Hi, we need a new kit for the schools we supply: a small motor toy in the shape of a praying mantis that runs on wheels. Pupils from about ten years up build it in one of their first technology lessons, switch it on and let it go across a table. It shouldn't just roll like a car. I want it to stalk, with the nose visibly rising and dipping by at least 20 mm as it goes. It needs no steering and nothing to program. On a bare, level table it should make at least 0.1 m/s.

It has to stay within 180 mm long, 100 mm wide and 160 mm high at every point of its stride, and under 150 g ready to run, so that it survives a tumble from a desk and packs with our other kits. Run it at 3 V from cells that any corner shop sells, about 0.6 W when moving, and a set should last 8 hours. Children will grab the moving parts and touch bare wires together, so neither may burn anything out. A teacher must be able to swap cells without tools and take the drive apart with a screwdriver.

We'd make about 200 a year, and it has to be cheap, because schools buy a class set at a time. You know our shop: a small laser-cutting and 3D-printing workshop. There is no money for moulds or any tooling made just for this, and nobody here has time to hand-fit parts. The classroom has screwdrivers, glue and one soldering iron.

## Design

**What the stalking asks for**

The nose has to rise 20 mm and the toy has to move forward, from one cheap motor at 3 V. A true walker with linked legs would do it, but every leg adds pivots that somebody must fit. A wheel mounted off-centre on the motor shaft is simpler. But the shaft has to stay about 17.5 mm above the table to keep the motor off it, so a 25 mm rise needs a disc of 2 × (17.5 + 12.5) = 60 mm, and it looks like a crooked cart.

I choose two Z-shaped crank legs, one on each end of a cross shaft under the nose and half a turn apart, each with a small wheel at its tip. Two more wheels trail on a rear axle. The lower leg lifts the nose, swings back under it and pushes; then the other takes over. The nose bobs twice a turn.

If the front wheels spun freely, the legs would only roll them to and fro. So each is fixed to its leg and works as a round foot. One turn without slip covers one rim and four throws: π × 35 + 4 × 25 = 210 mm.

**Throw, wheels and wheelbase**

A 25 mm throw lifts the shaft 25 mm, which leaves margin over the 20 asked. The wheels are 35 mm. With both legs level the shaft stands 17.5 mm high, and the motor clamp, the lowest part, clears the table by 3.7 mm. A 28 mm wheel would leave almost nothing. A front rim sweeps 25 + 17.5 = 42.5 mm about the shaft. The rear axle sits 62 mm behind and 4.5 mm above it, 62.2 mm away, so front and rear rims pass with 2.2 mm between them in side view. With 40 mm wheels they would overlap, with only 0.5 mm between their planes.

The chassis pitches about the rear axle from 4° to 28°. The head leans 45° forward on the chassis, so it still leans forward at the top of the stride.

**Drive**

A bare motor would need gears that we'd have to fit, and a small servo has its output on one side only. A TT gearmotor, 48:1 with a shaft on both sides, is cheap and takes both legs directly.

The load is worst at touchdown, when the leg points forward and its lever is the full 25 mm. I put the centre of mass about 22 mm ahead of the rear axle. The front wheel, 87 mm ahead, then carries 1.18 N × 22/87 = 0.3 N, and lifting takes 0.3 × 25 = 7.5 mN m. I allow 10 with friction. Behind cells and fuse the motor stalls at about 32 mN m and runs free at 94 rpm. A steady 10 mN m would leave 94 × (1 − 10/32) = 65 rpm.

The cells lie over the rear axle. That keeps the lifting torque low, but it also leaves little grip on the front wheels, whose wooden rims skid. I expect about 110 mm a turn instead of 210.

**Sheet, dowel and print**

At 200 a year, everything flat is laser-cut from one 3 mm MDF sheet: chassis, two axle supports, the clamp's nut keeper, four wheels and twelve collars. The pins and the rear axle are sawn from 3.5 mm bamboo dowel. Only the shapes that need depth are printed, in PETG: legs, clamp, head and the fuse's cover.

Wheels and collars have a 3.4 mm bore held to ±0.08, and the dowel is gauged to 3.50–3.55. Every pair is therefore 0.02 to 0.23 mm tight, with no hand fitting. The rear axle turns in 3.9 mm holes in the supports. A collar outside each support leaves 0.3 mm of float on each side, set with a strip of card.

Each leg takes the shaft's flats in a socket 4.4 mm deep. That is shallow, so a 2.2 × 9.5 tapping screw pulls the socket's floor onto the shaft's end. If the whole 1.2 N came on one wheel, 19 mm outboard of that face, it would pry with 23 N mm. A screw pull of 100 N resists 100 × 3.7/2 = 185.

The gearbox could hang from its own two cross holes, but that needs brackets at the sides and long screws. One hat-shaped clamp with two M3 × 10 screws does the job. Its ears pull up flat against the chassis, so the screws tighten on a solid stack. Loose on top of the chassis, the nuts would turn with the screws, so a keeper glued there holds each by two flats. Its slots are 5.6 mm wide, and an M3 nut measures at least 6.0 mm across its corners. While the glue sets, the clamp's screws and nuts, put through the chassis without the clamp, keep it in place. A 2 mm foam strip between chassis and gearbox, squeezed 25 to 39%, presses the gearbox onto the clamp's floor with about 15 N and takes up the printer's scatter. The gearbox's side peg sits in a slot in the clamp and fixes it fore and aft.

**Supply and leads**

Two AA cells in a bought open holder give 3 V and come out by hand. A rocker switch snaps into the right hip, beside the holder. A resettable fuse that holds 0.35 A and trips by 0.75 A links the two cells at the holder's tail. In the red lead it would leave the holder's own contacts and the first piece of that lead unprotected. We snip out the holder's link and solder the fuse to the outside of the contacts before packing. Glue doesn't hold on the holder's polypropylene, so the fuse stands on the chassis behind it, in hot melt. A printed cover, glued to the chassis, keeps stray wires off the outside of the contacts.

The red lead, held to the chassis with hot melt, runs to the switch. The black lead runs through a clip that keeps it clear of the right leg. Both reach the motor through a two-pole plug under the left hip, which clicks into its socket on two small beads. No lead crosses a moving joint.

**Order of building**

The head goes on first, because the gearbox later covers its screw. That screw has a button head, 1.65 mm high, and the gearbox clears it by only 0.17 mm as drawn. The scatter of the printed clamp and of the gearbox's height has to be set against that before release, and the clamp made deeper if they can touch. Then come the holder with its fuse, the fuse's cover, the supports slid in from behind and glued, the nut keeper, the switch, foam, gearmotor, clamp and plug. The rear axle slides through and takes its collars and wheels. Each leg is made up on the bench with its pin, wheel and collars, pushed on the shaft and screwed. Eyes, soldering and cells come last.

For service, one screw frees a leg. Two screws free the clamp, with a finger on the nuts so that they don't drop out of the keeper; the plug parts by hand, and the motor peels off its foam. The rear wheels pull off dry; the front ones are glued. Taking the head off means taking the motor out.

**Check against the brief**

- Nose rise of 20 mm: met, 25 mm at the shaft.
- Size: met. It is 154 mm long with the legs level, 138 mm high at the top of the stride, and 85 mm wide over the front pins.
- Under 150 g: met on an estimate of 120 g with cells. The tumble from a desk is to be tested.
- 0.1 m/s: to be tested. 65 rpm × 110 mm gives 0.12 m/s, and the skid is my guess.
- 3 V: met. 0.6 W: met with the usual winding, 0.18 A × 3 V = 0.54 W. The strongest TT winding may take 0.32 A, almost 1 W, and would miss. The motor order therefore caps the walking current at 0.6/3 = 0.2 A, which also gives 2/0.2 = 10 hours a set.
- 8 hours: to be tested. About 2 Ah at 0.18 A gives 11 hours; the strongest winding would get about 6.
- Held leg: to be tested. There is no slip clutch. The usual motor stalls at 0.43 A, below the fuse's trip, and has to stand about 1 W of heat.
- Shorted wires: met for the current between the leads, missed inside the holder. The fuse links the two cells, so a short between any pieces of lead, or across the two contacts that carry them, runs through it, and the cover keeps stray wires off the outside of the other two. But the holder is open on top: a wire poked in at its tail and touched to its nose end shorts one cell past the fuse, and both wire and cell get hot. That stays open: the holder needs a lid that snaps on over the cells and opens by hand, and it isn't in the model yet. A fuse that stays tripped gets hot, and whether the holder, the cover and the hot melt stand that is to be tested.
- Building with the classroom's tools: missed by two. The head's and holder's M3 nuts need a 5.5 mm spanner, and their screws a 2 mm hex key, so we pack one of each with every kit.
- Cells without tools: met.
- Drive apart with a screwdriver: met. Without the keeper the clamp's nuts would need pliers or a 5.5 mm spanner, and without the plug taking the motor right out would need the soldering iron.
- No moulds or special tooling, no hand fitting: met. A trial collar sets the laser, and the dowel is gauged by the lot. The holders do cost us handwork: on each of the 200 a year we snip the link and solder the fuse.
- Cheap: not costed. Bought parts, material, machine time and our handwork have to be added up per kit, and the buyer has yet to name a price.

The weak spots are grip and ground clearance. I expect it to stop climbing at about 5°, and 3.7 mm under the clamp suits a table, not a carpet. The antennae are 2.6 mm wide and 2 mm thick, stick out furthest, and are what a fall is likeliest to break. If they do in the drop test, they must become thicker or shorter.

design.py (build123d, millimetres) builds the pieces and their assembly, and ends with product, the parts list, where each made piece names the folder of its shop programs. Its other words: bodies: what moves as one, the first standing still; joins: how the copies of a body hold; joints: a tree, each at 0 in the pose drawn; holds_by: the pair that keeps a setting, or hand, or load; flexible: thin and springy; rattles: tumbles in a closed room; couples: gears, screws, belts and cables; rolls: how it runs on the floor; rocks: how it rocks; cables: drawn only; order: each copy with the way it comes from, and how far; show: about six seconds of the product at work; along: threaded on before the wire is fixed; yearly: how many are made in a year; spec: the ratings, loads, sizes and flows of such a product; drives: what moves each axis; tolerances: datums, sizes and fits that matter, by piece. Part 1 of 2:

FILE: design.py
"""Wheeled mantis kit: a TT gearmotor turns two crank legs under a laser-cut chassis with a printed head."""
from math import acos, asin, atan2, cos, degrees, hypot, pi, radians, sin, tan

from build123d import *


# Places on the robot are measured from the middle of the crank shaft: x to its left, y to its tail, z up, square to the chassis.
SHEET = 3  # MDF
DOWEL = 3.5  # bamboo
DOWEL_CHAMFER = 0.4
PUSH_BORE = 3.4  # wheels and collars grip their dowel
PUSH_BORE_LIMITS, DOWEL_LIMITS = [-0.08, 0.08], [0, 0.05]  # the kerf is set by a trial collar, and each lot of dowel is gauged
GLUED_BORE = 3.6  # of a crank's eye, round its pin
RUNNING_BORE = 3.9
M3 = 3
M3_HOLE = 3.4
NUT_AF, NUT_H = 5.5, 2.4  # ISO 4032 M3
PAN_D, PAN_H = 5.6, 2.4  # ISO 7045 M3
BUTTON_D, BUTTON_H = 5.7, 1.65  # ISO 7380 M3
SUNK_D, SUNK_H = 6.72, 1.86  # ISO 10642 M3
SCREW_L, SUNK_L = 10, 8

# TT gearmotor. In its own pieces x runs from the output shaft to the motor, y up and z along the shaft.
BOX_T, BOX_H = 18.8, 22.5
BOX_NOSE, BOX_REAR, BOX_R, BOX_EDGE_R, BOX_SEAM = 11.3, 26.3, 4, 0.6, 0.15
BOX_WALL = 1.2
NECK_END, NECK_T = 37.3, 17.2
LUG_TIP, LUG_HOLE_X, LUG_H, LUG_T, LUG_HOLE = 17, 14.3, 5.4, 3, 3
MOUNT_X, MOUNT_PITCH = 20.5, 17.5  # the TT's own M3 holes, unused
SHELL_SCREW_X, SHELL_SCREW_PITCH, SHELL_SCREW_D, SHELL_SCREW_L = 23.6, 11, 1.9, 13
SHELL_SCREW_HEAD_D, SHELL_SCREW_HEAD_H = 3.6, 1.6
SHELL_BOSS_L, SHELL_BOSS_W, MOUNT_BOSS_D = 4.6, 7.6, 4.8
SHELL_SCREW_SEAT = SHELL_SCREW_HEAD_H + 0.2
SHELL_DOWEL_X, SHELL_DOWEL_PITCH, SHELL_DOWEL_D, SHELL_DOWEL_L = -8.3, 16.8, 1.5, 2
PEG_X, PEG_D, PEG_H = 11, 4, 2
DIMPLE_D, DIMPLE_DEPTH = 1.8, 0.3  # over the dowels and in the peg
CORE_X, CORE_PITCH, CORE_D, CORE_DEPTH = 24.2, 18, 1.8, 4  # blind holes beside the mounting holes
HOOK_X, HOOK_L, HOOK_W, HOOK_H = 31, 2.5, 3.5, 1.8
STRAP_X, STRAP_W, STRAP_T, STRAP_R, STRAP_NOTCH = 27.8, 10, 0.7, 3, 4
SHAFT_D, SHAFT_FLATS, SHAFT_L, SHAFT_PLAY = 5.4, 3.7, 36.8, 0.1  # TT standard
SHAFT_ROUND_L = 20
SHAFT_HOLE_D, SHAFT_HOLE_L = 1.8, 7  # TT standard, for the hub's screw
MODULE, BACKLASH = 0.5, 0.1
GEAR_PIN_X, GEAR_PIN_D, GEAR_PIN_L = 11.25, 2, 18
MOTOR_TEETH, CROWN_TEETH = 8, 24  # 24/8 x 36/9 x 27/18 x 32/12 = 48
CROWN_PINION_TEETH, IDLER_TEETH = 9, 36
IDLER_PINION_TEETH, MIDDLE_TEETH = 18, 27
MIDDLE_PINION_TEETH, OUTPUT_TEETH = 12, 32
GEAR_FLOAT = 0.1  # between neighbours in a stack
GEAR_END = BOX_T / 2 - BOX_WALL - GEAR_FLOAT
GEAR_FACE, GEAR_HUB_D = 2.2, 7.4
IDLER_Z, CROWN_Z, MIDDLE_Z, OUTPUT_Z = -7.4, -4.4, 2.8, 5.4  # right-hand faces of the four wheels
CROWN_SHIFT, MIDDLE_SHIFT = 0.4, 0.5  # profile shifts of the small pinions
CROWN_TOOTH_L, CROWN_TOOTH_W, CROWN_HUB_D, MOTOR_PINION_L = 1.1, 0.95, 4, 5
CAN_D, CAN_T, CAN_L, CAN_WALL, CAN_FRONT_T = 20, 15, 20, 0.5, 0.8  # size 130 motor
CAP_L, CAP_WALL, CAP_BOSS_D, CAP_BOSS_L = 5, 1.2, 10, 1
CAN_BOSS_D, CAN_BOSS_L = 6, 1.6
CAN_TAB_L, CAN_TAB_W = 2, 2.5  # two tabs of the can, folded into recesses of the cap
ROTOR_SHAFT_D, ROTOR_SHAFT_OUT, BUSH_BORE = 2, 9.5, 2.05
ROTOR_D, ROTOR_L, ROTOR_Z, POLES, POLE_W, SHOE_T, SHOE_GAP = 12.6, 9, 9, 3, 1.8, 1, 2
COIL_R, COIL_T, COIL_W, COIL_L = 3.2, 3.2, 4.6, 12
COMMUTATOR_D, COMMUTATOR_L = 4, 6
MAGNET_L, MAGNET_GAP, MAGNET_SPACING = 13, 0.4, 7
BRUSH_T, BRUSH_W = 0.2, 2
TAB_Z, TAB_PITCH, TAB_REACH = 22, 9, 10  # solder tabs, from the can's front

# The gearbox lies nose down in its clamp, just clear of the head's screw in front and of the chassis behind.
CHASSIS_Z = BOX_H / 2 + BUTTON_H + 0.2  # underside
DECK_Z = CHASSIS_Z + SHEET
GEARBOX_DIP = 2
TAPE_W, TAPE_L, TAPE_T = 18, 8, 2  # foam between chassis and gearbox; squeezed by a third, it presses the gearbox on the clamp's floor with about 15 N

# Chassis
NOSE_Y, NOSE_W = -7, 16
THORAX_Y, THORAX_W, THORAX_R = 8, 37, 5
WAIST_Y = 32
HIP_Y, HIP_W = 40, 58  # wide enough for the switch
HIP_END_Y = 68
TAIL_Y, TAIL_W = 93, 32
CHASSIS_R, CHASSIS_INNER_R, TAIL_R = 3, 1.5, 8

# Rear axle
AXLE_Y, AXLE_Z = 62, 4.5
SUPPORT_X = 19  # middle of the sheet
SUPPORT_W, SUPPORT_ABOVE, SUPPORT_BELOW, SUPPORT_R = 12, 4, 6, 1
LAP_PLAY = 0.2  # halving joint of support and chassis
END_FLOAT = 0.3  # the thrust collars are pushed up to a strip of card
REAR_WHEEL_X = 32.5  # inner face
AXLE_L = 2 * (REAR_WHEEL_X + 3 * SHEET)  # each end stands out of its collar by one sheet, so that an offcut is the gauge

# Wheels and collars
WHEEL_D, RIM_W, SPOKES, SPOKE_W = 35, 3.5, 10, 2.6
REAR_WHEEL_POSE = -12
COLLAR_D = 8

# Crank leg
THROW = 25
CRANK_X = 14  # inner end
CRANK_T, CRANK_BAR, CRANK_WEB, CRANK_HUB_L, CRANK_EYE_L = 8, 8, 5, 14.5, 9.5
CRANK_L = CRANK_HUB_L - CRANK_WEB + CRANK_EYE_L
CRANK_R, CRANK_EDGE_R, LEAD_IN = 1.2, 1, 0.3
CRANK_BED_EDGE = 0.5  # chamfer on the side that lies on the printer's bed
CRANK_MOUTH_FLAT = 0.4  # the rounding is cut short at the socket, so that its mouth keeps its wall
BORE_DEPTH = SHAFT_L / 2 - CRANK_X  # the screw draws the socket's floor onto the shaft's end
BORE_PLAY = 0.2  # on the flats and the diameter
CRUSH_D, CRUSH_PITCH, CRUSH_BITE = 0.9, 2, 0.1  # two ribs on each flat and one on each round side; their bite grows from nothing at the mouth
LEG_SCREW_D, LEG_SCREW_L, LEG_SCREW_HEAD_D, LEG_SCREW_HEAD_H = 2.2, 9.5, 4.2, 1.8  # tapping screw ST2.2, sunk in the hub
LEG_SCREW_SEAT, LEG_SCREW_PLAY = BORE_DEPTH + 3.5, 0.4  # from the hub's inner end
PIN_L = 22
CRANK_POSE = 5

# Motor clamp
CLAMP_Y, CLAMP_L, CLAMP_WALL, CLAMP_FLOOR = 14, 14, 2, 1.5
CLAMP_PLAY = 0.15  # beside the gearbox
CLAMP_SCREW_PITCH = 29.5
CLAMP_SLOT_W, CLAMP_SLOT_END = 4.5, -2.5
CLAMP_SLOT_PITCH = 2 * (CLAMP_Y - PEG_X)  # the front slot takes the gearbox's peg
CLAMP_R, CLAMP_ROOT_R, CLAMP_EAR = 0.8, 0.4, 2.5
KEEPER_L, KEEPER_W, KEEPER_SLOT, KEEPER_PLAY = 35, 12, 6.2, 0.1  # holds the clamp's nuts

# Head, in its own plane: x across, y up from the front edge of the foot. Points are those of one half.
HEAD_T, HEAD_LEAN = 2, 45
HEAD_Y, HEAD_SCREW_Y = -7.5, -0.5
FOOT_W, FOOT_L, FOOT_T, FOOT_R = 16, 12, 3, 2.5
FOOT_BROW, FOOT_LAND, FOOT_SLOPE_END = 4.4, 1.5, 3  # its top falls from the neck to the nut's seat
NECK_ARC = [(5.5, 3.5), (5.7, 30), (13.5, 51)]
FORK_Y, FORK_R = 43.8, 4
EYE_PITCH, EYE_Y, PAD_D = 34, 58.5, 20
ANTENNA_ROOT, ANTENNA_L, ANTENNA_W, ANTENNA_ANGLE = (21.5, 65.5), 17.5, 2.6, 51
TIP_L, TIP_W, TIP_ANGLE, TIP_SHIFT = 10.5, 2.4, -6, 0.4
WINDOWS = [
    [(0.9, 5.4), (3.4, 5.4), (2.9, 15.8), (0.9, 15.8)],
    [(0.9, 17.4), (2.9, 17.4), (3.5, 27.5), (0.9, 26.2)],
    [(0.9, 28.4), (4.4, 30.8), (6.3, 38.4), (0.9, 41.2)],
    [(1.5, 42.9), (7.1, 39.8), (8.5, 43), (8.5, 49.6)],
]
WINDOW_R, BLEND_R, TIP_BLEND_R = 0.4, 1.2, 1

# Googly eye
EYE_D, EYE_BACK_T = 17, 0.5
DOME_D, DOME_H, DOME_T = 16, 5.5, 0.25
DOME_STEP_D, DOME_STEP_H = 16.4, 1.2
PUPIL_D, PUPIL_T, PUPIL_DROP, PUPIL_LIFT, PUPIL_TILT = 10, 0.3, 2.2, 3.1, 13

# Holder for two AA cells. In its own pieces y runs along the cells from its middle, z up from its underside.
CELL_D, CELL_L, CELL_NUB_D, CELL_NUB_L = 14.3, 50.3, 5.1, 1.2  # IEC LR6
HOLDER_Y, HOLDER_L, HOLDER_W, HOLDER_H, HOLDER_R = 60.5, 58, 32, 16.3, 4.5
HOLDER_EDGE_R = 0.5
HOLDER_END, HOLDER_FLOOR, HOLDER_HOLE = 1.6, 1.9, 3.2
RIB_T, RIB_L, RIB_H = 1, 43, 4  # between the cells
HOLDER_SIDE_H, HOLDER_GAP, HOLDER_FINGER_L, HOLDER_FINGER_Z = 12.5, 2.5, 16, 7
CELL_PITCH, CELL_PLAY = 15, 0.2
CELL_Z = HOLDER_FLOOR + CELL_D / 2
EYELET_PITCH, EYELET_Z, EYELET_D, EYELET_BORE, EYELET_HEAD_D, EYELET_HEAD_T = 13, 8.5, 2.6, 1.8, 5, 0.7
PETALS, PETAL_W, PETAL_R = 5, 1.7, 0.45
RECESS_D, RECESS_DEPTH = 8, 0.7
LEAD_NOTCH_W, LEAD_NOTCH_H = 9, 4.5
HOLDER_ROOM = HOLDER_L / 2 - HOLDER_END
SPRING_WIRE, SPRING_D, SPRING_TIP_D, SPRING_TURNS = 0.6, 8.4, 4.4, 3
SPRING_PRESS = 0.4
CELL_TIP = HOLDER_ROOM - EYELET_HEAD_T

# Rocker switch KCD11, in the right hip. In its own pieces the rim lies on z = 0 and the ON end points to +x
SWITCH_L, SWITCH_W, SWITCH_RIM, SWITCH_DEPTH = 15, 10.5, 1.5, 10.5
SWITCH_BODY_L, SWITCH_BODY_W, SWITCH_WALL = 13.2, 8.2, 0.9
SWITCH_CUT_L, SWITCH_CUT_W = 13.8, 8.5  # the KCD11's cut-out in a panel of 3
SWITCH_BARB, SWITCH_BARB_W = 0.7, 3.7
SWITCH_TAB_PITCH, SWITCH_TAB_W, SWITCH_TAB_T, SWITCH_TAB_L, SWITCH_TAB_HOLE = 5, 2.8, 0.8, 6, 0.8
SWITCH_TAB_Z = -SWITCH_DEPTH - 0.6 * SWITCH_TAB_L  # where the leads are soldered
ROCKER_TILT, ROCKER_PIN_D, ROCKER_PLAY, ROCKER_BELOW, ROCKER_ABOVE = 11, 1.2, 0.1, 2, 1
SWITCH_X = -(HOLDER_W + SWITCH_W) / 2 - 0.5  # beside the holder
SWITCH_Y = AXLE_Y - (SUPPORT_W + SWITCH_L) / 2 - 0.5  # ahead of the support

# Leads of 26 AWG, the fuse that links the cells, its cover, the motor's plug, and the clip that keeps the black lead clear of the right leg
LEAD_D = 1.2
FUSE_L, FUSE_W, FUSE_T = 7, 4, 1.6  # stands on the chassis, behind the holder
COVER_W, COVER_D, COVER_H, COVER_WALL, COVER_FOOT, COVER_R, COVER_GAP = 24, 3.5, 13, 1.2, 3, 1, 0.1
PLUG_X, PLUG_Y, PLUG_L, PLUG_W, PLUG_T = 14.7, 44, 16, 6, 4.8  # plug and socket together
PLUG_PITCH, PLUG_BITE, PLUG_WALL, PLUG_PLAY = 2, 5, 0.8, 0.1
PLUG_BEAD_Y, PLUG_BEAD_R, PLUG_BEAD_L = 3.5, 0.5, 2  # one on each side, caught in a window of the socket
CLIP_X, CLIP_Y, CLIP_L, CLIP_W, CLIP_T, CLIP_BEAD = -12, 46, 8, 7, 0.8, 0.4

# Gait: the chassis pitches about the rear axle, and is lowest when both front wheels are down.
WHEELBASE = hypot(AXLE_Y, AXLE_Z)
LOW_PITCH = degrees(atan2(AXLE_Z, AXLE_Y))
HIGH_PITCH = LOW_PITCH + degrees(asin(THROW / WHEELBASE))
STEP_POSE = 90 - CRANK_POSE - LOW_PITCH
SHOW_TURNS, SHOW_STEP, SHOW_SPEED = 3, 10, 200


def stance(turn):
    """Pitch of the chassis, and how far the rear wheels have run, when the cranks have turned so far."""
    steps, angle = divmod(STEP_POSE + turn, 180)
    ahead, down = WHEELBASE + THROW * cos(radians(angle)), THROW * sin(radians(angle))
    return LOW_PITCH + degrees(atan2(down, ahead)), radians(turn) * WHEEL_D / 2 + 2 * THROW * steps - hypot(ahead, down)


PITCH, RUN_POSE = stance(0)
ON_FLOOR = (Align.CENTER, Align.CENTER, Align.MIN)
HANGING = (Align.CENTER, Align.CENTER, Align.MAX)


# ---------------------------------------------------------------- laser-cut pieces

def make_chassis():
    half = [(NOSE_W / 2, NOSE_Y), (NOSE_W / 2, THORAX_Y), (THORAX_W / 2, THORAX_Y), (THORAX_W / 2, WAIST_Y), (HIP_W / 2, HIP_Y),
            (HIP_W / 2, HIP_END_Y), (TAIL_W / 2, HIP_END_Y), (TAIL_W / 2, TAIL_Y)]
    rounds = [CHASSIS_R, CHASSIS_INNER_R, THORAX_R, CHASSIS_R, THORAX_R, CHASSIS_R, 0, TAIL_R]
    with BuildPart() as chassis:
        with BuildSketch() as plan:
            Polygon(*half, *[(-x, y) for x, y in reversed(half)], align=None)
            for (x, y), radius in zip(half, rounds):
                if radius:
                    fillet([v for v in plan.vertices() if hypot(abs(v.X) - x, v.Y - y) < 0.01], radius)
            with Locations((SUPPORT_X, AXLE_Y), (-SUPPORT_X, AXLE_Y)):  # slots for the supports
                Rectangle(SHEET + LAP_PLAY, SUPPORT_W, align=(Align.CENTER, Align.MIN), mode=Mode.SUBTRACT)
            with Locations((SWITCH_X, SWITCH_Y)):
                Rectangle(SWITCH_CUT_W, SWITCH_CUT_L, mode=Mode.SUBTRACT)
            with Locations((0, HEAD_SCREW_Y)):
                Circle(M3_HOLE / 2, mode=Mode.SUBTRACT)
            for y, pitch in ((CLAMP_Y, CLAMP_SCREW_PITCH), (HOLDER_Y, CELL_PITCH)):
                with Locations((pitch / 2, y), (-pitch / 2, y)):
                    Circle(M3_HOLE / 2, mode=Mode.SUBTRACT)
        extrude(amount=SHEET)
    return chassis.part


def make_axle_support():
    """About the axle's hole; x runs to the tail."""
    with BuildPart() as support:
        with BuildSketch() as side:
            with Locations((0, -SUPPORT_BELOW)):
                Rectangle(SUPPORT_W, SUPPORT_BELOW + DECK_Z - AXLE_Z + SUPPORT_ABOVE, align=(Align.CENTER, Align.MIN))
            fillet(side.vertices(), SUPPORT_R)
            with Locations((0, CHASSIS_Z - AXLE_Z)):  # takes the chassis
                Rectangle(SUPPORT_W, SHEET + LAP_PLAY, align=(Align.MAX, Align.MIN), mode=Mode.SUBTRACT)
            Circle(RUNNING_BORE / 2, mode=Mode.SUBTRACT)
        extrude(amount=SHEET)
    return support.part


def make_wheel():
    with BuildPart() as wheel:
        with BuildSketch():
            Circle(WHEEL_D / 2)
            Circle(WHEEL_D / 2 - RIM_W, mode=Mode.SUBTRACT)
            with PolarLocations(0, SPOKES // 2, angular_range=180):
                Rectangle(WHEEL_D - RIM_W, SPOKE_W)
            Circle(PUSH_BORE / 2, mode=Mode.SUBTRACT)
        extrude(amount=SHEET)
    return wheel.part


def make_nut_keeper():
    """Lies on the chassis; each open slot holds a nut by two flats."""
    with BuildPart() as keeper:
        with BuildSketch():
            RectangleRounded(KEEPER_L, KEEPER_W, CHASSIS_R)
            with Locations((KEEPER_L / 2, 0), (-KEEPER_L / 2, 0)):
                Rectangle(2 * KEEPER_SLOT, NUT_AF + KEEPER_PLAY, mode=Mode.SUBTRACT)
        extrude(amount=SHEET)
    return keeper.part


def make_collar():
    with BuildPart() as collar:
        with BuildSketch():
            Circle(COLLAR_D / 2)
            Circle(PUSH_BORE / 2, mode=Mode.SUBTRACT)
        extrude(amount=SHEET)
    return collar.part


# ---------------------------------------------------------------- dowels

def dowel(length):
    with BuildPart() as rod:
        Cylinder(DOWEL / 2, length, align=ON_FLOOR)
        chamfer(rod.edges().filter_by(GeomType.CIRCLE), DOWEL_CHAMFER)
    return rod.part


def make_front_pin():
    return dowel(PIN_L)


def make_rear_axle():
    return dowel(AXLE_L)


# ---------------------------------------------------------------- printed pieces

def make_crank_leg():
    """The shaft enters along x at the origin; the throw is along y, and +z faces the nose."""
    half, web_x = CRANK_BAR / 2, CRANK_HUB_L - CRANK_WEB
    rib_in = CRUSH_D - 2 * CRUSH_BITE  # between the axes of two opposite ribs, over the shaft's size
    with BuildPart() as rib:
        Cone(CRUSH_D / 2 - CRUSH_BITE, CRUSH_D / 2, BORE_DEPTH - LEAD_IN, align=ON_FLOOR)
    with BuildPart() as crank:
        with BuildSketch() as side:
            Polygon((-CRANK_MOUTH_FLAT, -half), (CRANK_HUB_L, -half), (CRANK_HUB_L, THROW - half), (CRANK_L, THROW - half), (CRANK_L, THROW + half),
                    (web_x, THROW + half), (web_x, half), (-CRANK_MOUTH_FLAT, half), align=None)
            outer = side.vertices().group_by(Axis.Y)[0] + side.vertices().group_by(Axis.Y)[-1]
            ends = side.vertices().group_by(Axis.X)[0] + side.vertices().group_by(Axis.X)[-1]
            fillet(list(set(outer + ends)), CRANK_R)
        extrude(amount=CRANK_T / 2, both=True)
        fillet(crank.edges().group_by(Axis.Z)[-1], CRANK_EDGE_R)
        chamfer(crank.edges().group_by(Axis.Z)[0], CRANK_BED_EDGE)
        split(bisect_by=Plane.YZ)
        with BuildSketch(Plane.YZ):  # socket for the TT shaft, 5.4 with flats 3.7 apart
            Circle((SHAFT_D + BORE_PLAY) / 2)
            Rectangle(SHAFT_FLATS + BORE_PLAY, CRANK_T, mode=Mode.INTERSECT)
        extrude(amount=BORE_DEPTH, mode=Mode.SUBTRACT)
        with Locations(Plane.YZ.offset(CRANK_L)), Locations((THROW, 0)):
            Hole(GLUED_BORE / 2)
        with Locations(Plane.YZ.offset(CRANK_HUB_L)):
            CounterBoreHole((LEG_SCREW_D + LEG_SCREW_PLAY) / 2, (LEG_SCREW_HEAD_D + LEG_SCREW_PLAY) / 2, CRANK_HUB_L - LEG_SCREW_SEAT)
        outside = [face for face in crank.faces().filter_by(Axis.X) if not LEAD_IN < face.center().X < LEG_SCREW_SEAT + LEAD_IN]
        chamfer([e for face in outside for wire in face.inner_wires() for e in wire.edges()], LEAD_IN)
        with Locations(Plane.YZ.offset(LEAD_IN)):
            with GridLocations(SHAFT_FLATS + rib_in, CRUSH_PITCH, 2, 2):
                add(rib.part)
            with GridLocations(0, SHAFT_D + rib_in, 1, 2):
                add(rib.part)
    return crank.part


def make_motor_clamp():
    """Hat section round the gearbox, in the robot's axes, with y = 0 at its screws. Its ears lie flat on the chassis."""
    inner = BOX_T / 2 + CLAMP_PLAY
    seat = CLAMP_Y * tan(radians(GEARBOX_DIP)) - BOX_H / 2 / cos(radians(GEARBOX_DIP))
    with BuildPart() as clamp:
        with BuildSketch(Plane.XZ) as end:
            with Locations((0, CHASSIS_Z)):
                Rectangle(THORAX_W, CLAMP_WALL, align=(Align.CENTER, Align.MAX))
                Rectangle(2 * (inner + CLAMP_WALL), CHASSIS_Z - seat + CLAMP_FLOOR, align=(Align.CENTER, Align.MAX))
            under_ears = end.vertices().group_by(Axis.Y)[1].sort_by(Axis.X)
            fillet(under_ears[1:-1], CLAMP_ROOT_R)
            fillet(end.vertices().group_by(Axis.Y)[0] + end.vertices().group_by(Axis.X)[0] + end.vertices().group_by(Axis.X)[-1], CLAMP_R)
        extrude(amount=CLAMP_L / 2, both=True)
        with BuildSketch() as plan:
            Rectangle(THORAX_W, CLAMP_L)
            chamfer(plan.vertices(), CLAMP_EAR)
        extrude(amount=BOX_H, both=True, mode=Mode.INTERSECT)
        with Locations(Pos(0, 0, seat) * Rot(GEARBOX_DIP, 0, 0)):  # the floor follows the gearbox
            Box(2 * inner, 2 * CLAMP_L, 2 * BOX_H, align=ON_FLOOR, mode=Mode.SUBTRACT)
        chamfer([e for e in clamp.edges().filter_by(Axis.Y).group_by(Axis.Z)[-1] if abs(e.center().X) < inner + 0.1], LEAD_IN)
        with Locations((0, 0, CLAMP_SLOT_END)), GridLocations(0, CLAMP_SLOT_PITCH, 1, 2):
            Box(2 * (inner + CLAMP_WALL), CLAMP_SLOT_W, BOX_H, align=ON_FLOOR, mode=Mode.SUBTRACT)
        with Locations((0, 0, CHASSIS_Z)), GridLocations(CLAMP_SCREW_PITCH, 0, 2, 1):
            Hole(M3_HOLE / 2, 2 * CLAMP_WALL)
    return clamp.part


def make_fuse_cover():
    """Stands on the chassis; its open side, at y = 0, faces the holder's tail end."""
    with BuildPart() as cover:
        Box(COVER_W, COVER_D, COVER_H, align=(Align.CENTER, Align.MIN, Align.MIN))
        fillet(cover.edges().filter_by(Axis.Z).group_by(Axis.Y)[-1], COVER_R)
        with Locations((0, 0, COVER_FOOT)):
            Box(COVER_W - 2 * COVER_WALL, 2 * (COVER_D - COVER_WALL), COVER_H - COVER_FOOT - COVER_WALL, align=ON_FLOOR, mode=Mode.SUBTRACT)
        Box(FUSE_L + 5, 2 * (COVER_D - COVER_WALL), 2 * COVER_FOOT, align=ON_FLOOR, mode=Mode.SUBTRACT)  # room for the fuse and its wires
    return cover.part


def make_head():
    """Its face lies on z = 0 and looks to -z; the foot leans back from the lower edge."""
    sole = Plane(origin=(0, 0, 0), x_dir=(1, 0, 0), z_dir=(0, cos(radians(HEAD_LEAN)), sin(radians(HEAD_LEAN))))
    tip = Vector(ANTENNA_ROOT) + Vector(ANTENNA_L, 0).rotate(Axis.Z, ANTENNA_ANGLE)
    with BuildSketch() as face:
        with BuildLine():
            ThreePointArc(*NECK_ARC)
            Polyline(NECK_ARC[-1], (EYE_Y - FORK_Y, EYE_Y), (0, FORK_Y), (0, NECK_ARC[0][1]), NECK_ARC[0])
        make_face()
        with Locations((EYE_PITCH / 2, EYE_Y)):
            Circle(PAD_D / 2)
        with Locations(ANTENNA_ROOT):
            Rectangle(ANTENNA_L, ANTENNA_W, rotation=ANTENNA_ANGLE, align=(Align.MIN, Align.CENTER))
        with Locations(tip + Vector(TIP_SHIFT, TIP_SHIFT)):
            Ellipse(TIP_L / 2, TIP_W / 2, rotation=TIP_ANGLE)
        fillet([v for v in face.vertices() if 0 < hypot(v.X - EYE_PITCH / 2, v.Y - EYE_Y) < PAD_D / 2 + 0.01 and v.Y > EYE_Y + 1], BLEND_R)
        fillet([v for v in face.vertices() if (Vector(v) - tip).length < ANTENNA_W], TIP_BLEND_R)
        mirror(about=Plane.YZ)
        fillet([v for v in face.vertices() if hypot(v.X, v.Y - FORK_Y) < 0.01], FORK_R)
    with BuildSketch() as windows:
        for corners in WINDOWS:
            Polygon(*corners, align=None)
        fillet(windows.vertices(), WINDOW_R)
        mirror(about=Plane.YZ)
    with BuildPart() as head:
        with BuildSketch(Plane(origin=(0, 0, 0), x_dir=-sole.y_dir, z_dir=(-1, 0, 0))):  # foot, from the side
            brow = -FOOT_BROW * tan(radians(HEAD_LEAN))
            Polygon((0, 0), (FOOT_L, 0), (FOOT_L, FOOT_T), (FOOT_SLOPE_END, FOOT_T), (brow, FOOT_BROW), align=None)
        extrude(amount=FOOT_W / 2, both=True)
        fillet(head.edges().filter_by(Axis.Y) + head.edges().filter_by(Axis((0, 0, 0), sole.z_dir)), FOOT_R)
        split(bisect_by=Plane.XZ.offset(-FOOT_BROW / cos(radians(HEAD_LEAN)) + FOOT_LAND), keep=Keep.TOP)
        with Locations(sole), Locations((0, HEAD_Y - HEAD_SCREW_Y)):
            Hole(M3_HOLE / 2)
        extrude(face.sketch, amount=HEAD_T, dir=(0, 0, 1))
        extrude(windows.sketch, amount=HEAD_T, dir=(0, 0, 1), mode=Mode.SUBTRACT)
    return head.part


# ---------------------------------------------------------------- the gearmotor, bought as one unit

def gear_face(teeth, z, shift=0.0, turned=0.0):
    """Involute teeth of 20 degrees; one points along x unless the wheel is turned by a part of a pitch."""
    pitch_r, pressure = MODULE * teeth / 2, radians(20)
    base_r, root_r, tip_r = pitch_r * cos(pressure), pitch_r + MODULE * (shift - 1.25), pitch_r + MODULE * (shift + 1 - 0.3 * max(shift, 0))
    involute = lambda angle: tan(angle) - angle
    half_tooth = lambda r: (MODULE * (pi / 2 + 2 * shift * tan(pressure)) - BACKLASH) / (2 * pitch_r) + involute(pressure) - involute(acos(min(base_r / r, 1)))
    with BuildSketch(Plane.XY.offset(z)) as face:
        with BuildLine():
            for k in range(teeth):
                flank = lambda r, side, k=k: Vector(r, 0).rotate(Axis.Z, 360 * (k + turned) / teeth + side * degrees(half_tooth(r)))
                waist_r = (max(root_r, base_r) + tip_r) / 2
                ThreePointArc(flank(root_r, -1), flank(waist_r, -1), flank(tip_r, -1))
                Line(flank(tip_r, -1), flank(tip_r, 1))
                ThreePointArc(flank(tip_r, 1), flank(waist_r, 1), flank(root_r, 1))
                Line(flank(root_r, 1), flank(root_r, -1, k + 1))
        make_face()
    return face.sketch


def motor_face(z=0.0, inset=0.0):
    with BuildSketch(Plane.XY.offset(z)) as face:
        Circle(CAN_D / 2 - inset)
        Rectangle(CAN_D, CAN_T - 2 * inset, mode=Mode.INTERSECT)
    return face.sketch


def pair(x, pitch):
    return Locations((x, pitch / 2), (x, -pitch / 2))


def gearbox_shell(side):
    """One half of the gearbox, from the seam at z = 0 to the side given. The right one has the peg, the dowels and the screws' heads."""
    out, room = side * BOX_T / 2, side * (BOX_T / 2 - BOX_WALL)
    with BuildPart() as shell:
        with BuildSketch() as outline:
            with Locations((-BOX_NOSE, 0)):
                Rectangle(BOX_NOSE + BOX_REAR, BOX_H, align=(Align.MIN, Align.CENTER))
            fillet(outline.vertices().group_by(Axis.X)[0], BOX_R)
        extrude(amount=out)
        chamfer([e for e in shell.edges() if abs(e.center().Z) < 0.01 and e.center().X < BOX_REAR - 1], BOX_SEAM)
        fillet([e for e in shell.edges() if abs(e.center().Z - out) < 0.01 and e.center().X < BOX_REAR - 1], BOX_EDGE_R)
        with BuildSketch(Plane.YZ.offset(BOX_REAR)):  # neck
            Circle(BOX_H / 2)
            Rectangle(BOX_H, NECK_T / 2, align=(Align.CENTER, Align.MIN if side > 0 else Align.MAX), mode=Mode.INTERSECT)
            add(motor_face(), mode=Mode.SUBTRACT)
        extrude(amount=NECK_END - BOX_REAR)
        with Locations((HOOK_X, 0, side * (NECK_T + HOOK_H) / 2)):
            Box(HOOK_L, HOOK_W, HOOK_H)
        with BuildSketch() as lug:
            with Locations((-LUG_TIP, 0)):
                Rectangle(LUG_TIP - BOX_NOSE + BOX_WALL, LUG_H, align=(Align.MIN, Align.CENTER))
            fillet(lug.vertices().group_by(Axis.X)[0], 1)
            with Locations((-LUG_HOLE_X, 0)):
                Circle(LUG_HOLE / 2, mode=Mode.SUBTRACT)
        extrude(amount=side * LUG_T / 2)
        with BuildSketch():  # room for the gears, less the bosses
            offset(outline.sketch, -BOX_WALL)
            with pair(MOUNT_X, MOUNT_PITCH):
                Circle(MOUNT_BOSS_D / 2, mode=Mode.SUBTRACT)
            with pair(SHELL_SCREW_X, BOX_H - SHELL_BOSS_W - BOX_WALL):
                Rectangle(SHELL_BOSS_L, SHELL_BOSS_W, mode=Mode.SUBTRACT)
            with pair(SHELL_DOWEL_X, SHELL_DOWEL_PITCH):
                Circle(SHELL_DOWEL_D + 0.2, mode=Mode.SUBTRACT)
        extrude(amount=room, mode=Mode.SUBTRACT)
        with Locations(Plane.YZ.offset(BOX_REAR)):
            Cylinder(CAN_BOSS_D / 2, 3 * BOX_WALL, mode=Mode.SUBTRACT)
        Cylinder((SHAFT_D + SHAFT_PLAY) / 2, 2 * BOX_T, mode=Mode.SUBTRACT)
        with pair(MOUNT_X, MOUNT_PITCH):
            Cylinder(M3 / 2, 2 * BOX_T, mode=Mode.SUBTRACT)
        with Locations((GEAR_PIN_X, 0)):
            Cylinder(GEAR_PIN_D / 2, GEAR_PIN_L, mode=Mode.SUBTRACT)
        if side < 0:
            with Locations((PEG_X, 0, out)):
                Cylinder(PEG_D / 2, PEG_H, align=HANGING)
            with Locations((PEG_X, 0, out - PEG_H), *[(SHELL_DOWEL_X, up * SHELL_DOWEL_PITCH / 2, out) for up in (1, -1)]):
                Cylinder(DIMPLE_D / 2, 2 * DIMPLE_DEPTH, mode=Mode.SUBTRACT)
            with pair(SHELL_DOWEL_X, SHELL_DOWEL_PITCH):
                Cylinder(SHELL_DOWEL_D / 2, SHELL_DOWEL_L, align=ON_FLOOR)
            with Locations(Plane.XY.offset(out).reverse()), pair(SHELL_SCREW_X, SHELL_SCREW_PITCH):
                CounterBoreHole(SHELL_SCREW_D / 2 + 0.1, SHELL_SCREW_HEAD_D / 2 + 0.1, SHELL_SCREW_SEAT)
        else:
            with Locations((0, 0, out)), pair(CORE_X, CORE_PITCH):
                Cylinder(CORE_D / 2, CORE_DEPTH, align=HANGING, mode=Mode.SUBTRACT)
            with pair(SHELL_DOWEL_X, SHELL_DOWEL_PITCH):
                Cylinder(SHELL_DOWEL_D / 2, SHELL_DOWEL_L + 0.5, align=ON_FLOOR, mode=Mode.SUBTRACT)
            with pair(SHELL_SCREW_X, SHELL_SCREW_PITCH):
                Cylinder(SHELL_SCREW_D / 2, SHELL_SCREW_L / 2, align=ON_FLOOR, mode=Mode.SUBTRACT)
    return shell.part


def make_gearbox_left_shell():
    return gearbox_shell(1)


def make_gearbox_right_shell():
    return gearbox_shell(-1)


def make_gearbox_screw():
    return pan_screw(SHELL_SCREW_D, SHELL_SCREW_L, SHELL_SCREW_HEAD_D, SHELL_SCREW_HEAD_H)


def make_gear_pin():
    with BuildPart() as pin:
        Cylinder(GEAR_PIN_D / 2, GEAR_PIN_L)
        chamfer(pin.edges().filter_by(GeomType.CIRCLE), 0.2)
    return pin.part


def make_output_shaft():
    with BuildPart() as shaft:
        Cylinder(SHAFT_D / 2, SHAFT_L)
        with GridLocations(0, SHAFT_FLATS + SHAFT_D, 1, 2), Locations((0, 0, SHAFT_L / 2), (0, 0, -SHAFT_L / 2)):
            Box(2 * SHAFT_D, SHAFT_D, SHAFT_L - SHAFT_ROUND_L, mode=Mode.SUBTRACT)
        extrude(gear_face(OUTPUT_TEETH, OUTPUT_Z), amount=GEAR_FACE)
        with Locations((0, 0, OUTPUT_Z)):
            Cylinder(GEAR_HUB_D / 2, GEAR_END - OUTPUT_Z, align=ON_FLOOR)  # thrust face
        with Locations((0, 0, SHAFT_L / 2), (0, 0, -SHAFT_L / 2)):
            Cylinder(SHAFT_HOLE_D / 2, 2 * SHAFT_HOLE_L, mode=Mode.SUBTRACT)
    return shaft.part


def make_middle_gear():
    with BuildPart() as gear:
        extrude(gear_face(MIDDLE_TEETH, MIDDLE_Z), amount=GEAR_FACE)
        extrude(gear_face(MIDDLE_PINION_TEETH, MIDDLE_Z + GEAR_FACE, MIDDLE_SHIFT, turned=0.5), amount=GEAR_END - MIDDLE_Z - GEAR_FACE)
        Hole((GEAR_PIN_D + SHAFT_PLAY) / 2)
    return gear.part


def make_idler_gear():
    """Turns loose on the output shaft."""
    with BuildPart() as gear:
        with Locations((0, 0, MIDDLE_Z)):
            Cylinder(GEAR_HUB_D / 2, GEAR_END + MIDDLE_Z, align=HANGING)
        extrude(gear_face(IDLER_TEETH, IDLER_Z, -CROWN_SHIFT), amount=GEAR_FACE)
        extrude(gear_face(IDLER_PINION_TEETH, MIDDLE_Z), amount=OUTPUT_Z - GEAR_FLOAT - MIDDLE_Z)
        Hole((SHAFT_D + SHAFT_PLAY) / 2)
    return gear.part


def make_crown_gear():
    pitch_r, floor = MODULE * CROWN_TEETH / 2, -MODULE * (MOTOR_TEETH / 2 + 1.3)
    with BuildPart() as tooth:
        with BuildSketch(Plane.YZ.offset(pitch_r - 0.8 * MODULE)):
            with Locations((0, floor)):
                Trapezoid(CROWN_TOOTH_W, 2.1 * MODULE, 70, align=(Align.CENTER, Align.MIN))
        extrude(amount=CROWN_TOOTH_L)
    with BuildPart() as gear:
        extrude(gear_face(CROWN_PINION_TEETH, -GEAR_END, CROWN_SHIFT), amount=GEAR_END + CROWN_Z)
        with Locations((0, 0, CROWN_Z)):
            Cylinder(pitch_r + 1.6 * MODULE, floor - CROWN_Z, align=ON_FLOOR)
            Cylinder(CROWN_HUB_D / 2, MIDDLE_Z - GEAR_FLOAT - CROWN_Z, align=ON_FLOOR)  # spaces the middle gear
        with PolarLocations(0, CROWN_TEETH):
            add(tooth.part)
        Hole((GEAR_PIN_D + SHAFT_PLAY) / 2)
    return gear.part


# The motor's pieces stand along z from the can's front face, with the flats facing y.
def make_motor_can():
    with BuildPart() as can:
        extrude(motor_face(), amount=CAN_L)
        fillet(can.edges().group_by(Axis.Z)[0], 0.8)
        extrude(motor_face(CAN_FRONT_T, CAN_WALL), amount=CAN_L, mode=Mode.SUBTRACT)
        with BuildSketch(Plane.XY.offset(CAN_L)):
            add(motor_face())
            add(motor_face(inset=CAN_WALL), mode=Mode.SUBTRACT)
            Rectangle(2 * CAN_D, CAN_TAB_W, mode=Mode.INTERSECT)
        extrude(amount=CAN_TAB_L)
        Cylinder(CAN_BOSS_D / 2, CAN_BOSS_L, align=HANGING)  # front bush
        Hole(BUSH_BORE / 2)
    return can.part


def make_motor_magnet():
    with BuildPart() as magnet:
        with BuildSketch(Plane.XY.offset(ROTOR_Z - MAGNET_L / 2)):
            add(motor_face(inset=CAN_WALL))
            Circle(ROTOR_D / 2 + MAGNET_GAP, mode=Mode.SUBTRACT)
            with Locations((MAGNET_SPACING / 2, 0)):
                Rectangle(CAN_D, CAN_D, align=(Align.MIN, Align.CENTER), mode=Mode.INTERSECT)
        extrude(amount=MAGNET_L)
    return magnet.part


def make_motor_brush():
    """Leaf that bears on the commutator; its outer end is the solder tab."""
    touch = (COMMUTATOR_D + BRUSH_T) / 2 - 0.03
    with BuildPart() as brush:
        with BuildSketch(Plane.XY.offset(TAB_Z)):
            with BuildLine():
                Polyline((TAB_PITCH / 2, TAB_REACH), (TAB_PITCH / 2, COMMUTATOR_D), (touch, COMMUTATOR_D / 4), (touch, -COMMUTATOR_D / 2))
                offset(amount=BRUSH_T / 2)
            make_face()
        extrude(amount=BRUSH_W / 2, both=True)
        with Locations(Plane.YZ), Locations((TAB_REACH - BRUSH_W / 2, TAB_Z)):
            Hole(BRUSH_W / 4)
    return brush.part


def make_motor_cap():
    with BuildPart() as cap:
        extrude(motor_face(CAN_L), amount=CAP_L)
        fillet(cap.edges().group_by(Axis.Z)[-1], 1.5)
        extrude(motor_face(CAN_L, CAP_WALL), amount=CAP_L - CAP_WALL, mode=Mode.SUBTRACT)
        with BuildSketch(Plane.XY.offset(CAN_L)):
            Rectangle(2 * CAN_D, CAN_TAB_W)
            add(motor_face(inset=CAN_WALL), mode=Mode.SUBTRACT)
        extrude(amount=CAP_L, mode=Mode.SUBTRACT)
        with Locations((0, 0, CAN_L + CAP_L)):
            Cylinder(CAP_BOSS_D / 2, CAP_BOSS_L, align=ON_FLOOR)  # rear bush
        Hole(BUSH_BORE / 2)
        with Locations((0, CAN_T / 2, TAB_Z)), GridLocations(TAB_PITCH, 0, 2, 1):
            Box(BRUSH_T, CAN_T / 3, BRUSH_W, mode=Mode.SUBTRACT)  # slits for the brushes
    return cap.part


def make_armature():
    with BuildPart() as armature:
        with BuildSketch(Plane.XY.offset(ROTOR_Z)):  # poles with their shoes
            Circle(ROTOR_D / 2)
            Circle(ROTOR_D / 2 - SHOE_T, mode=Mode.SUBTRACT)
            with PolarLocations(ROTOR_D / 2, POLES, 180 / POLES):
                Rectangle(4 * SHOE_T, SHOE_GAP, mode=Mode.SUBTRACT)
            with PolarLocations(0, POLES):
                Rectangle((ROTOR_D - SHOE_T) / 2, POLE_W, align=(Align.MIN, Align.CENTER))
        extrude(amount=ROTOR_L / 2, both=True)
        with Locations((0, 0, ROTOR_Z)), PolarLocations(COIL_R, POLES):
            Box(COIL_T, COIL_W, COIL_L)
        with Locations((0, 0, -ROTOR_SHAFT_OUT)):
            Cylinder(ROTOR_SHAFT_D / 2, ROTOR_SHAFT_OUT + CAN_L + CAP_L + CAP_BOSS_L - 2 * GEAR_FLOAT, align=ON_FLOOR)
        with Locations((0, 0, CAN_L + CAP_L - CAP_WALL - GEAR_FLOAT)):
            Cylinder(COMMUTATOR_D / 2, COMMUTATOR_L, align=HANGING)
        with Locations((0, 0, CAN_FRONT_T + GEAR_FLOAT)):
            Cylinder(COMMUTATOR_D / 2, 1, align=ON_FLOOR)  # thrust sleeve
    return armature.part


def make_motor_pinion():
    with BuildPart() as pinion:
        extrude(gear_face(MOTOR_TEETH, -ROTOR_SHAFT_OUT - MODULE, turned=0.5), amount=MOTOR_PINION_L)
        Hole((ROTOR_SHAFT_D - 0.04) / 2, 2 * ROTOR_SHAFT_OUT)
    return pinion.part


def make_motor_strap():
    end = BOX_REAR + CAN_L + CAP_L + CAP_BOSS_L
    with BuildPart() as strap:
        with BuildSketch(Plane.XZ) as loop:
            with Locations((STRAP_X, 0)):
                Rectangle(end + STRAP_T - STRAP_X, NECK_T + 2 * STRAP_T, align=(Align.MIN, Align.CENTER))
            fillet(loop.vertices().group_by(Axis.X)[-1], STRAP_R + STRAP_T)
            with Locations((end, 0)):
                RectangleRounded(end, NECK_T, STRAP_R, align=(Align.MAX, Align.CENTER), mode=Mode.SUBTRACT)
        extrude(amount=STRAP_W / 2, both=True)
        with Locations((HOOK_X, 0)):
            Box(HOOK_L, HOOK_W + 0.4, 2 * BOX_T, mode=Mode.SUBTRACT)
        with Locations((BOX_REAR + TAB_Z, 0, NECK_T / 2)), GridLocations(0, TAB_PITCH + STRAP_NOTCH / 2, 1, 2):
            Box(STRAP_NOTCH, STRAP_NOTCH, STRAP_NOTCH, mode=Mode.SUBTRACT)  # clears the tabs
    return strap.part


# ---------------------------------------------------------------- other bought pieces

def make_eye_backing():
    with BuildPart() as backing:
        Cylinder(EYE_D / 2, EYE_BACK_T, align=ON_FLOOR)
    return backing.part


def make_eye_dome():
    with BuildPart() as dome:
        with BuildSketch(Plane.XZ):
            Ellipse(DOME_D / 2, DOME_H)
            Rectangle(EYE_D, 2 * DOME_T)
            RectangleRounded(DOME_STEP_D, 2 * DOME_STEP_H, DOME_T)
            Ellipse(DOME_D / 2 - DOME_T, DOME_H - DOME_T, mode=Mode.SUBTRACT)
            Rectangle(EYE_D, EYE_D, align=(Align.MIN, Align.MIN), mode=Mode.INTERSECT)
        revolve(axis=Axis.Z)
    return dome.part


def make_pupil():
    with BuildPart() as pupil:
        Cylinder(PUPIL_D / 2, PUPIL_T)
    return pupil.part


def make_cell_holder():
    ends = [Plane((0, way * HOLDER_L / 2, EYELET_Z), x_dir=(1, 0, 0), z_dir=(0, way, 0)) for way in (-1, 1)]
    with BuildPart() as holder:
        with BuildSketch(Plane.XZ) as wall:
            Rectangle(HOLDER_W, HOLDER_H, align=(Align.CENTER, Align.MIN))
            fillet(wall.vertices().group_by(Axis.Y)[-1], HOLDER_R)
            fillet(wall.vertices().group_by(Axis.Y)[0], HOLDER_R / 2)
        extrude(amount=HOLDER_L / 2, both=True)
        fillet(holder.edges().group_by(Axis.Y)[0] + holder.edges().group_by(Axis.Y)[-1], HOLDER_EDGE_R)
        with BuildSketch(Plane.XZ):  # two troughs whose lips reach past the cells' middles
            with Locations((0, CELL_Z + CELL_PLAY / 2)), GridLocations(CELL_PITCH, 0, 2, 1):
                Circle((CELL_D + CELL_PLAY) / 2)
            with Locations((0, HOLDER_FLOOR)):
                Rectangle(CELL_PITCH + SUNK_D + 1, HOLDER_H, align=(Align.CENTER, Align.MIN))
            with Locations((0, HOLDER_SIDE_H)):
                Rectangle(HOLDER_W, HOLDER_H, align=(Align.CENTER, Align.MIN))
        extrude(amount=HOLDER_ROOM, both=True, mode=Mode.SUBTRACT)
        with Locations((0, 0, HOLDER_FINGER_Z)):
            Box(HOLDER_W, HOLDER_FINGER_L, HOLDER_H, align=ON_FLOOR, mode=Mode.SUBTRACT)
        with Locations((0, 0, CELL_Z)), GridLocations(0, 2 * HOLDER_ROOM - HOLDER_GAP, 1, 2):  # lets the lips spring
            Box(HOLDER_W, HOLDER_GAP, HOLDER_H, align=ON_FLOOR, mode=Mode.SUBTRACT)
        with Locations((0, 0, HOLDER_FLOOR)):
            Box(RIB_T, RIB_L, RIB_H, align=ON_FLOOR)
            with GridLocations(CELL_PITCH, 0, 2, 1):
                CounterSinkHole(HOLDER_HOLE / 2, SUNK_D / 2, counter_sink_angle=90)
        with Locations((0, -HOLDER_L / 2, 0)):
            Box(LEAD_NOTCH_W, 4 * HOLDER_END, LEAD_NOTCH_H, align=ON_FLOOR, mode=Mode.SUBTRACT)
        with Locations(*ends), GridLocations(EYELET_PITCH, 0, 2, 1):
            CounterBoreHole(EYELET_D / 2, RECESS_D / 2, RECESS_DEPTH, HOLDER_END)
    return holder.part


def make_eyelet():
    """Its head lies on z = 0 inside the holder; outside it is split and rolled over."""
    grip = HOLDER_END - RECESS_DEPTH
    with BuildPart() as eyelet:
        Cylinder(EYELET_HEAD_D / 2, EYELET_HEAD_T, align=ON_FLOOR)
        fillet(eyelet.edges().group_by(Axis.Z)[-1], 0.5)
        Cylinder(EYELET_D / 2, grip + 0.3, align=HANGING)
        with Locations((0, 0, -grip - PETAL_R)), PolarLocations(EYELET_D / 2 + PETAL_R - 0.1, PETALS, 90):
            Cylinder(PETAL_R, PETAL_W, rotation=(90, 0, 0))
        Hole(EYELET_BORE / 2)
    return eyelet.part


def make_cell_spring():
    """A cone of wire; its first part turn lies flat and runs in to the eyelet's head."""
    height, steps = HOLDER_ROOM + CELL_TIP - CELL_L - SPRING_WIRE + SPRING_PRESS, 8 * SPRING_TURNS
    tail_r, base_r, tip_r = (EYELET_HEAD_D + SPRING_WIRE) / 2, SPRING_D / 2, SPRING_TIP_D / 2
    tail = [(base_r + (base_r - tail_r) * k / 3, 0, 45 * k) for k in range(-3, 0)]
    cone = [(base_r + (tip_r - base_r) * k / steps, height * k / steps, 45 * k) for k in range(steps + 1)]
    with BuildPart() as spring:
        with BuildLine():
            coil = Spline(*[Vector(r, 0, z + SPRING_WIRE / 2).rotate(Axis.Z, angle) for r, z, angle in tail + cone])
        with BuildSketch(Plane(coil @ 0, z_dir=coil % 0)):
            Circle(SPRING_WIRE / 2)
        sweep(path=coil, is_frenet=True)
    return spring.part


def make_cell():
    with BuildPart() as cell:
        Cylinder(CELL_D / 2, CELL_L - CELL_NUB_L, align=ON_FLOOR)
        chamfer(cell.edges().filter_by(GeomType.CIRCLE), 0.4)
        Cylinder(CELL_NUB_D / 2, CELL_L, align=ON_FLOOR)
    return cell.part


def make_switch_housing():
    well_l, well_w, end = SWITCH_BODY_L - 2 * SWITCH_WALL, SWITCH_BODY_W - 2 * SWITCH_WALL, SWITCH_BODY_L / 2
    tabs = [(x, 0, -SWITCH_DEPTH) for x in (0, SWITCH_TAB_PITCH)]
    with BuildPart() as housing:
        Box(SWITCH_L, SWITCH_W, SWITCH_RIM, align=ON_FLOOR)
        fillet(housing.edges().filter_by(Axis.Z), 1)
        chamfer(housing.edges().group_by(Axis.Z)[-1], 0.5)
        Box(SWITCH_BODY_L, SWITCH_BODY_W, SWITCH_DEPTH, align=HANGING)
        with BuildSketch(Plane.XZ):  # sprung barbs, whose slopes draw the rim onto the panel
            Polygon((end, -SHEET / 2), (end, -0.75 * SWITCH_DEPTH), (end + SWITCH_BARB, -SHEET - SWITCH_BARB), align=None)
            mirror(about=Plane.YZ)
        extrude(amount=SWITCH_BARB_W / 2, both=True)
        with Locations((0, 0, SWITCH_RIM)):
            Box(well_l, well_w, SWITCH_DEPTH / 2, align=HANGING, mode=Mode.SUBTRACT)
        with Locations((0, 0, SWITCH_RIM / 2)):
            Cylinder((ROCKER_PIN_D + ROCKER_PLAY) / 2, well_w + SWITCH_WALL + ROCKER_PLAY, rotation=(90, 0, 0), mode=Mode.SUBTRACT)
        with Locations(*tabs):
            Box(SWITCH_TAB_T, SWITCH_TAB_W, SWITCH_TAB_L, align=HANGING)
        with Locations((0, 0, SWITCH_TAB_Z)):
            Cylinder(SWITCH_TAB_HOLE / 2, SWITCH_L, rotation=(0, 90, 0), mode=Mode.SUBTRACT)
    return housing.part


def make_switch_rocker():
    """Level, about its pivot."""
    radius, width = SWITCH_BODY_L / 2 - SWITCH_WALL - ROCKER_PLAY, SWITCH_BODY_W - 2 * (SWITCH_WALL + ROCKER_PLAY)
    rise = ROCKER_ABOVE + radius * tan(radians(ROCKER_TILT))
    with BuildPart() as rocker:
        with BuildSketch(Plane.XZ):
            Circle(radius)
            Polygon((0, ROCKER_ABOVE), (-radius, rise), (-radius, -ROCKER_BELOW), (radius, -ROCKER_BELOW), (radius, rise), align=None, mode=Mode.INTERSECT)
        extrude(amount=width / 2, both=True)
        Cylinder(ROCKER_PIN_D / 2, SWITCH_BODY_W - SWITCH_WALL, rotation=(90, 0, 0))
    return rocker.part


def make_foam_tape():
    """At its free thickness, hanging from z = 0."""
    with BuildPart() as tape:
        Box(TAPE_W, TAPE_L, TAPE_T, align=HANGING)
    return tape.part


def make_fuse():
    """In its sleeve, without its leads."""
    with BuildPart() as fuse:
        with BuildSketch(Plane.YZ):
            RectangleRounded(FUSE_W, FUSE_T, FUSE_T / 3)
        extrude(amount=FUSE_L / 2, both=True)
    return fuse.part

def make_lead_socket():
    """Its mouth lies on y = 0 and faces -y; without its contacts."""
    with BuildPart() as socket:
        Box(PLUG_T, PLUG_L / 2, PLUG_W, align=(Align.CENTER, Align.MIN, Align.CENTER))
        Box(PLUG_T - 2 * PLUG_WALL, 2 * PLUG_BITE, PLUG_W - 2 * PLUG_WALL, mode=Mode.SUBTRACT)
        with Locations((0, PLUG_BEAD_Y, 0)):  # windows for the plug's beads
            Box(2 * PLUG_T, 2 * (PLUG_BEAD_R + PLUG_PLAY), PLUG_BEAD_L + 2 * PLUG_PLAY, mode=Mode.SUBTRACT)
    return socket.part


def make_lead_plug():
    """Its shoulder lies on y = 0, against the socket's mouth; without its contacts."""
    inset = 2 * (PLUG_WALL + PLUG_PLAY)
    with BuildPart() as plug:
        Box(PLUG_T, PLUG_L / 2, PLUG_W - 4 * PLUG_PLAY, align=(Align.CENTER, Align.MAX, Align.CENTER))
        Box(PLUG_T - inset, 2 * (PLUG_BITE - PLUG_PLAY), PLUG_W - inset)
        with Locations((0, PLUG_BEAD_Y, 0)), GridLocations(PLUG_T - inset, 0, 2, 1):
            Cylinder(PLUG_BEAD_R, PLUG_BEAD_L)
    return plug.part


def make_lead_clip():
    """Hangs from z = 0; the leads go in from -x, past the bead on its lip."""
    lip_z = -CLIP_T - LEAD_D
    with BuildPart() as clip:
        with BuildSketch(Plane.XZ):
            Rectangle(CLIP_W, LEAD_D + 2 * CLIP_T, align=(Align.CENTER, Align.MAX))
            with Locations((-CLIP_T, -CLIP_T)):
                Rectangle(CLIP_W, LEAD_D, align=(Align.CENTER, Align.MAX), mode=Mode.SUBTRACT)
            with Locations((CLIP_T - CLIP_W / 2, lip_z)):
                Circle(CLIP_BEAD)
        extrude(amount=CLIP_L / 2, both=True)
    return clip.part


def pan_screw(d, length, head_d, head_h, pointed=False):
    with BuildPart() as screw:
        Cylinder(head_d / 2, head_h, align=ON_FLOOR)
        fillet(screw.edges().group_by(Axis.Z)[-1], head_h / 2)
        Cylinder(d / 2, length, align=HANGING)
        chamfer(screw.edges().group_by(Axis.Z)[0], 0.4 * d if pointed else d / 9)
        with BuildSketch(Plane.XY.offset(head_h)):  # cross recess
            Rectangle(d, d / 4)
            Rectangle(d / 4, d)
        extrude(amount=-0.6 * head_h, mode=Mode.SUBTRACT)
    return screw.part


def make_clamp_screw():
    return pan_screw(M3, SCREW_L, PAN_D, PAN_H)


def make_leg_screw():
    return pan_screw(LEG_SCREW_D, LEG_SCREW_L, LEG_SCREW_HEAD_D, LEG_SCREW_HEAD_H, pointed=True)


def make_head_screw():
    with BuildPart() as screw:
        with BuildSketch(Plane.XZ):
            with BuildLine():
                Polyline((1.2, BUTTON_H), (0, BUTTON_H), (0, -SCREW_L), (M3 / 2 - 0.35, -SCREW_L), (M3 / 2, 0.35 - SCREW_L), (M3 / 2, 0), (BUTTON_D / 2, 0), (BUTTON_D / 2, 0.3))
                RadiusArc((BUTTON_D / 2, 0.3), (1.2, BUTTON_H), -3.5)
            make_face()
        revolve(axis=Axis.Z)
        with BuildSketch(Plane.XY.offset(BUTTON_H)):
            RegularPolygon(1, 6, major_radius=False)
        extrude(amount=-1.1, mode=Mode.SUBTRACT)
    return screw.part


def make_holder_screw():
    with BuildPart() as screw:
        Cone(M3 / 2, SUNK_D / 2, SUNK_H, align=HANGING)
        Cylinder(M3 / 2, SUNK_L, align=HANGING)
        chamfer(screw.edges().group_by(Axis.Z)[0], 0.3)
        with BuildSketch():
            RegularPolygon(1, 6, major_radius=False)
        extrude(amount=-1.3, mode=Mode.SUBTRACT)
    return screw.part


def make_nut():
    with BuildPart() as nut:
        Cylinder(NUT_AF / 2 + 0.45, NUT_H, align=ON_FLOOR)
        chamfer(nut.edges().filter_by(GeomType.CIRCLE), 0.4)
        with BuildSketch():
            RegularPolygon(NUT_AF / 2, 6, major_radius=False)
        extrude(amount=NUT_H, mode=Mode.INTERSECT)
        Hole(M3 / 2)
    return nut.part


# ---------------------------------------------------------------- places

ROBOT = Pos(0, 0, WHEEL_D / 2) * Rot(-PITCH, 0, 0) * Pos(0, 0, -AXLE_Z) * Pos(0, -AXLE_Y, 0)
GEARBOX = ROBOT * Rot(GEARBOX_DIP, 0, 0) * Plane.YZ.location
MOTOR = GEARBOX * Plane.YZ.offset(BOX_REAR).location
HEAD = ROBOT * Pos(0, HEAD_Y, DECK_Z) * Rot(0, 0, 180) * Rot(90 - HEAD_LEAN, 0, 0)
HOLDER = ROBOT * Pos(0, HOLDER_Y, DECK_Z)
SWITCH = ROBOT * Pos(SWITCH_X, SWITCH_Y, DECK_Z) * Rot(0, 0, -90)
ROCKER = SWITCH * Pos(0, 0, SWITCH_RIM / 2)
FUSE = HOLDER * Pos(0, (HOLDER_L + FUSE_T) / 2, FUSE_W / 2) * Rot(90, 0, 0)
PLUG = ROBOT * Pos(PLUG_X, PLUG_Y, CHASSIS_Z - PLUG_W / 2)
CLIP = ROBOT * Pos(CLIP_X, CLIP_Y, CHASSIS_Z)
LEGS = [ROBOT * Rot(-CRANK_POSE, 0, 0) * Rot(0, turn, 0) for turn in (0, 180)]
AXLE_ENDS = [ROBOT * Pos(0, AXLE_Y, AXLE_Z) * Rot(0, turn, 0) for turn in (0, 180)]
EYES = [HEAD * Pos(side * EYE_PITCH / 2, EYE_Y, 0) * Rot(0, 180, 0) for side in (-1, 1)]
CELL_WAYS = [HOLDER * Rot(0, 0, turn) for turn in (0, 180)]  # the left cell's plus points to the tail, the right one's to the nose
ALONG_Y = Rot(-90, 0, 0)

MIDDLE_RATIO = -OUTPUT_TEETH / MIDDLE_PINION_TEETH
IDLER_RATIO = -MIDDLE_TEETH / IDLER_PINION_TEETH
CROWN_RATIO = -IDLER_TEETH / CROWN_PINION_TEETH
ROTOR_RATIO = CROWN_TEETH / MOTOR_TEETH
OUTPUT_ANGLE = -CRANK_POSE - GEARBOX_DIP
MIDDLE_ANGLE = OUTPUT_ANGLE * MIDDLE_RATIO
IDLER_ANGLE = MIDDLE_ANGLE * IDLER_RATIO
CROWN_ANGLE = IDLER_ANGLE * CROWN_RATIO
ROTOR_ANGLE = CROWN_ANGLE * ROTOR_RATIO

WEB_X = CRANK_X + CRANK_HUB_L - CRANK_WEB
FRONT_WHEEL_X = CRANK_X + CRANK_L + SHEET
FRONT_COLLARS_X = [WEB_X - SHEET, FRONT_WHEEL_X - SHEET, FRONT_WHEEL_X + SHEET]
PIN_X = FRONT_COLLARS_X[0]  # flush with the inner collar, which stops it on the crank
REAR_COLLARS_X = [SUPPORT_X + SHEET / 2 + END_FLOAT, REAR_WHEEL_X - SHEET, REAR_WHEEL_X + SHEET]


def across(x, z=0):
    """A piece whose z runs along an axle, from x outward."""
    return Pos(x, 0, z) * Plane.YZ.location


def at(x, y, z, frame=ROBOT):
    return list((frame * Pos(x, y, z)).position)


def way(x, y, z, frame=ROBOT):
    return list(((frame * Pos(x, y, z)).position - frame.position).normalized())


if __name__ == "__main__":
    support, wheel, collar, crank, pin, nut = make_axle_support(), make_wheel(), make_collar(), make_crank_leg(), make_front_pin(), make_nut()
    leg_screw = make_leg_screw()
    backing, dome, pupil, eyelet, spring, cell = make_eye_backing(), make_eye_dome(), make_pupil(), make_eyelet(), make_cell_spring(), make_cell()
    shell_screw, magnet, brush, clamp_screw, holder_screw = make_gearbox_screw(), make_motor_magnet(), make_motor_brush(), make_clamp_screw(), make_holder_screw()
    assembly = Compound(children=[
        ROBOT * Pos(0, 0, CHASSIS_Z) * make_chassis(),  # Chassis-1
        *[ROBOT * Pos(side * SUPPORT_X - SHEET / 2, AXLE_Y, AXLE_Z) * Plane.YZ.location * support for side in (1, -1)],  # Axle support
        ROBOT * Pos(0, CLAMP_Y, 0) * make_motor_clamp(),  # Motor clamp-1
        ROBOT * Pos(0, CLAMP_Y, DECK_Z) * make_nut_keeper(),  # Nut keeper-1
        HOLDER * Pos(0, HOLDER_L / 2 + COVER_GAP, 0) * make_fuse_cover(),  # Fuse cover-1
        HEAD * make_head(),  # Head-1
        *[leg * Pos(CRANK_X, 0, 0) * Rot(90, 0, 0) * crank for leg in LEGS],  # Crank leg
        *[leg * across(PIN_X, THROW) * pin for leg in LEGS],  # Front pin
        AXLE_ENDS[0] * across(-AXLE_L / 2) * make_rear_axle(),  # Rear axle-1
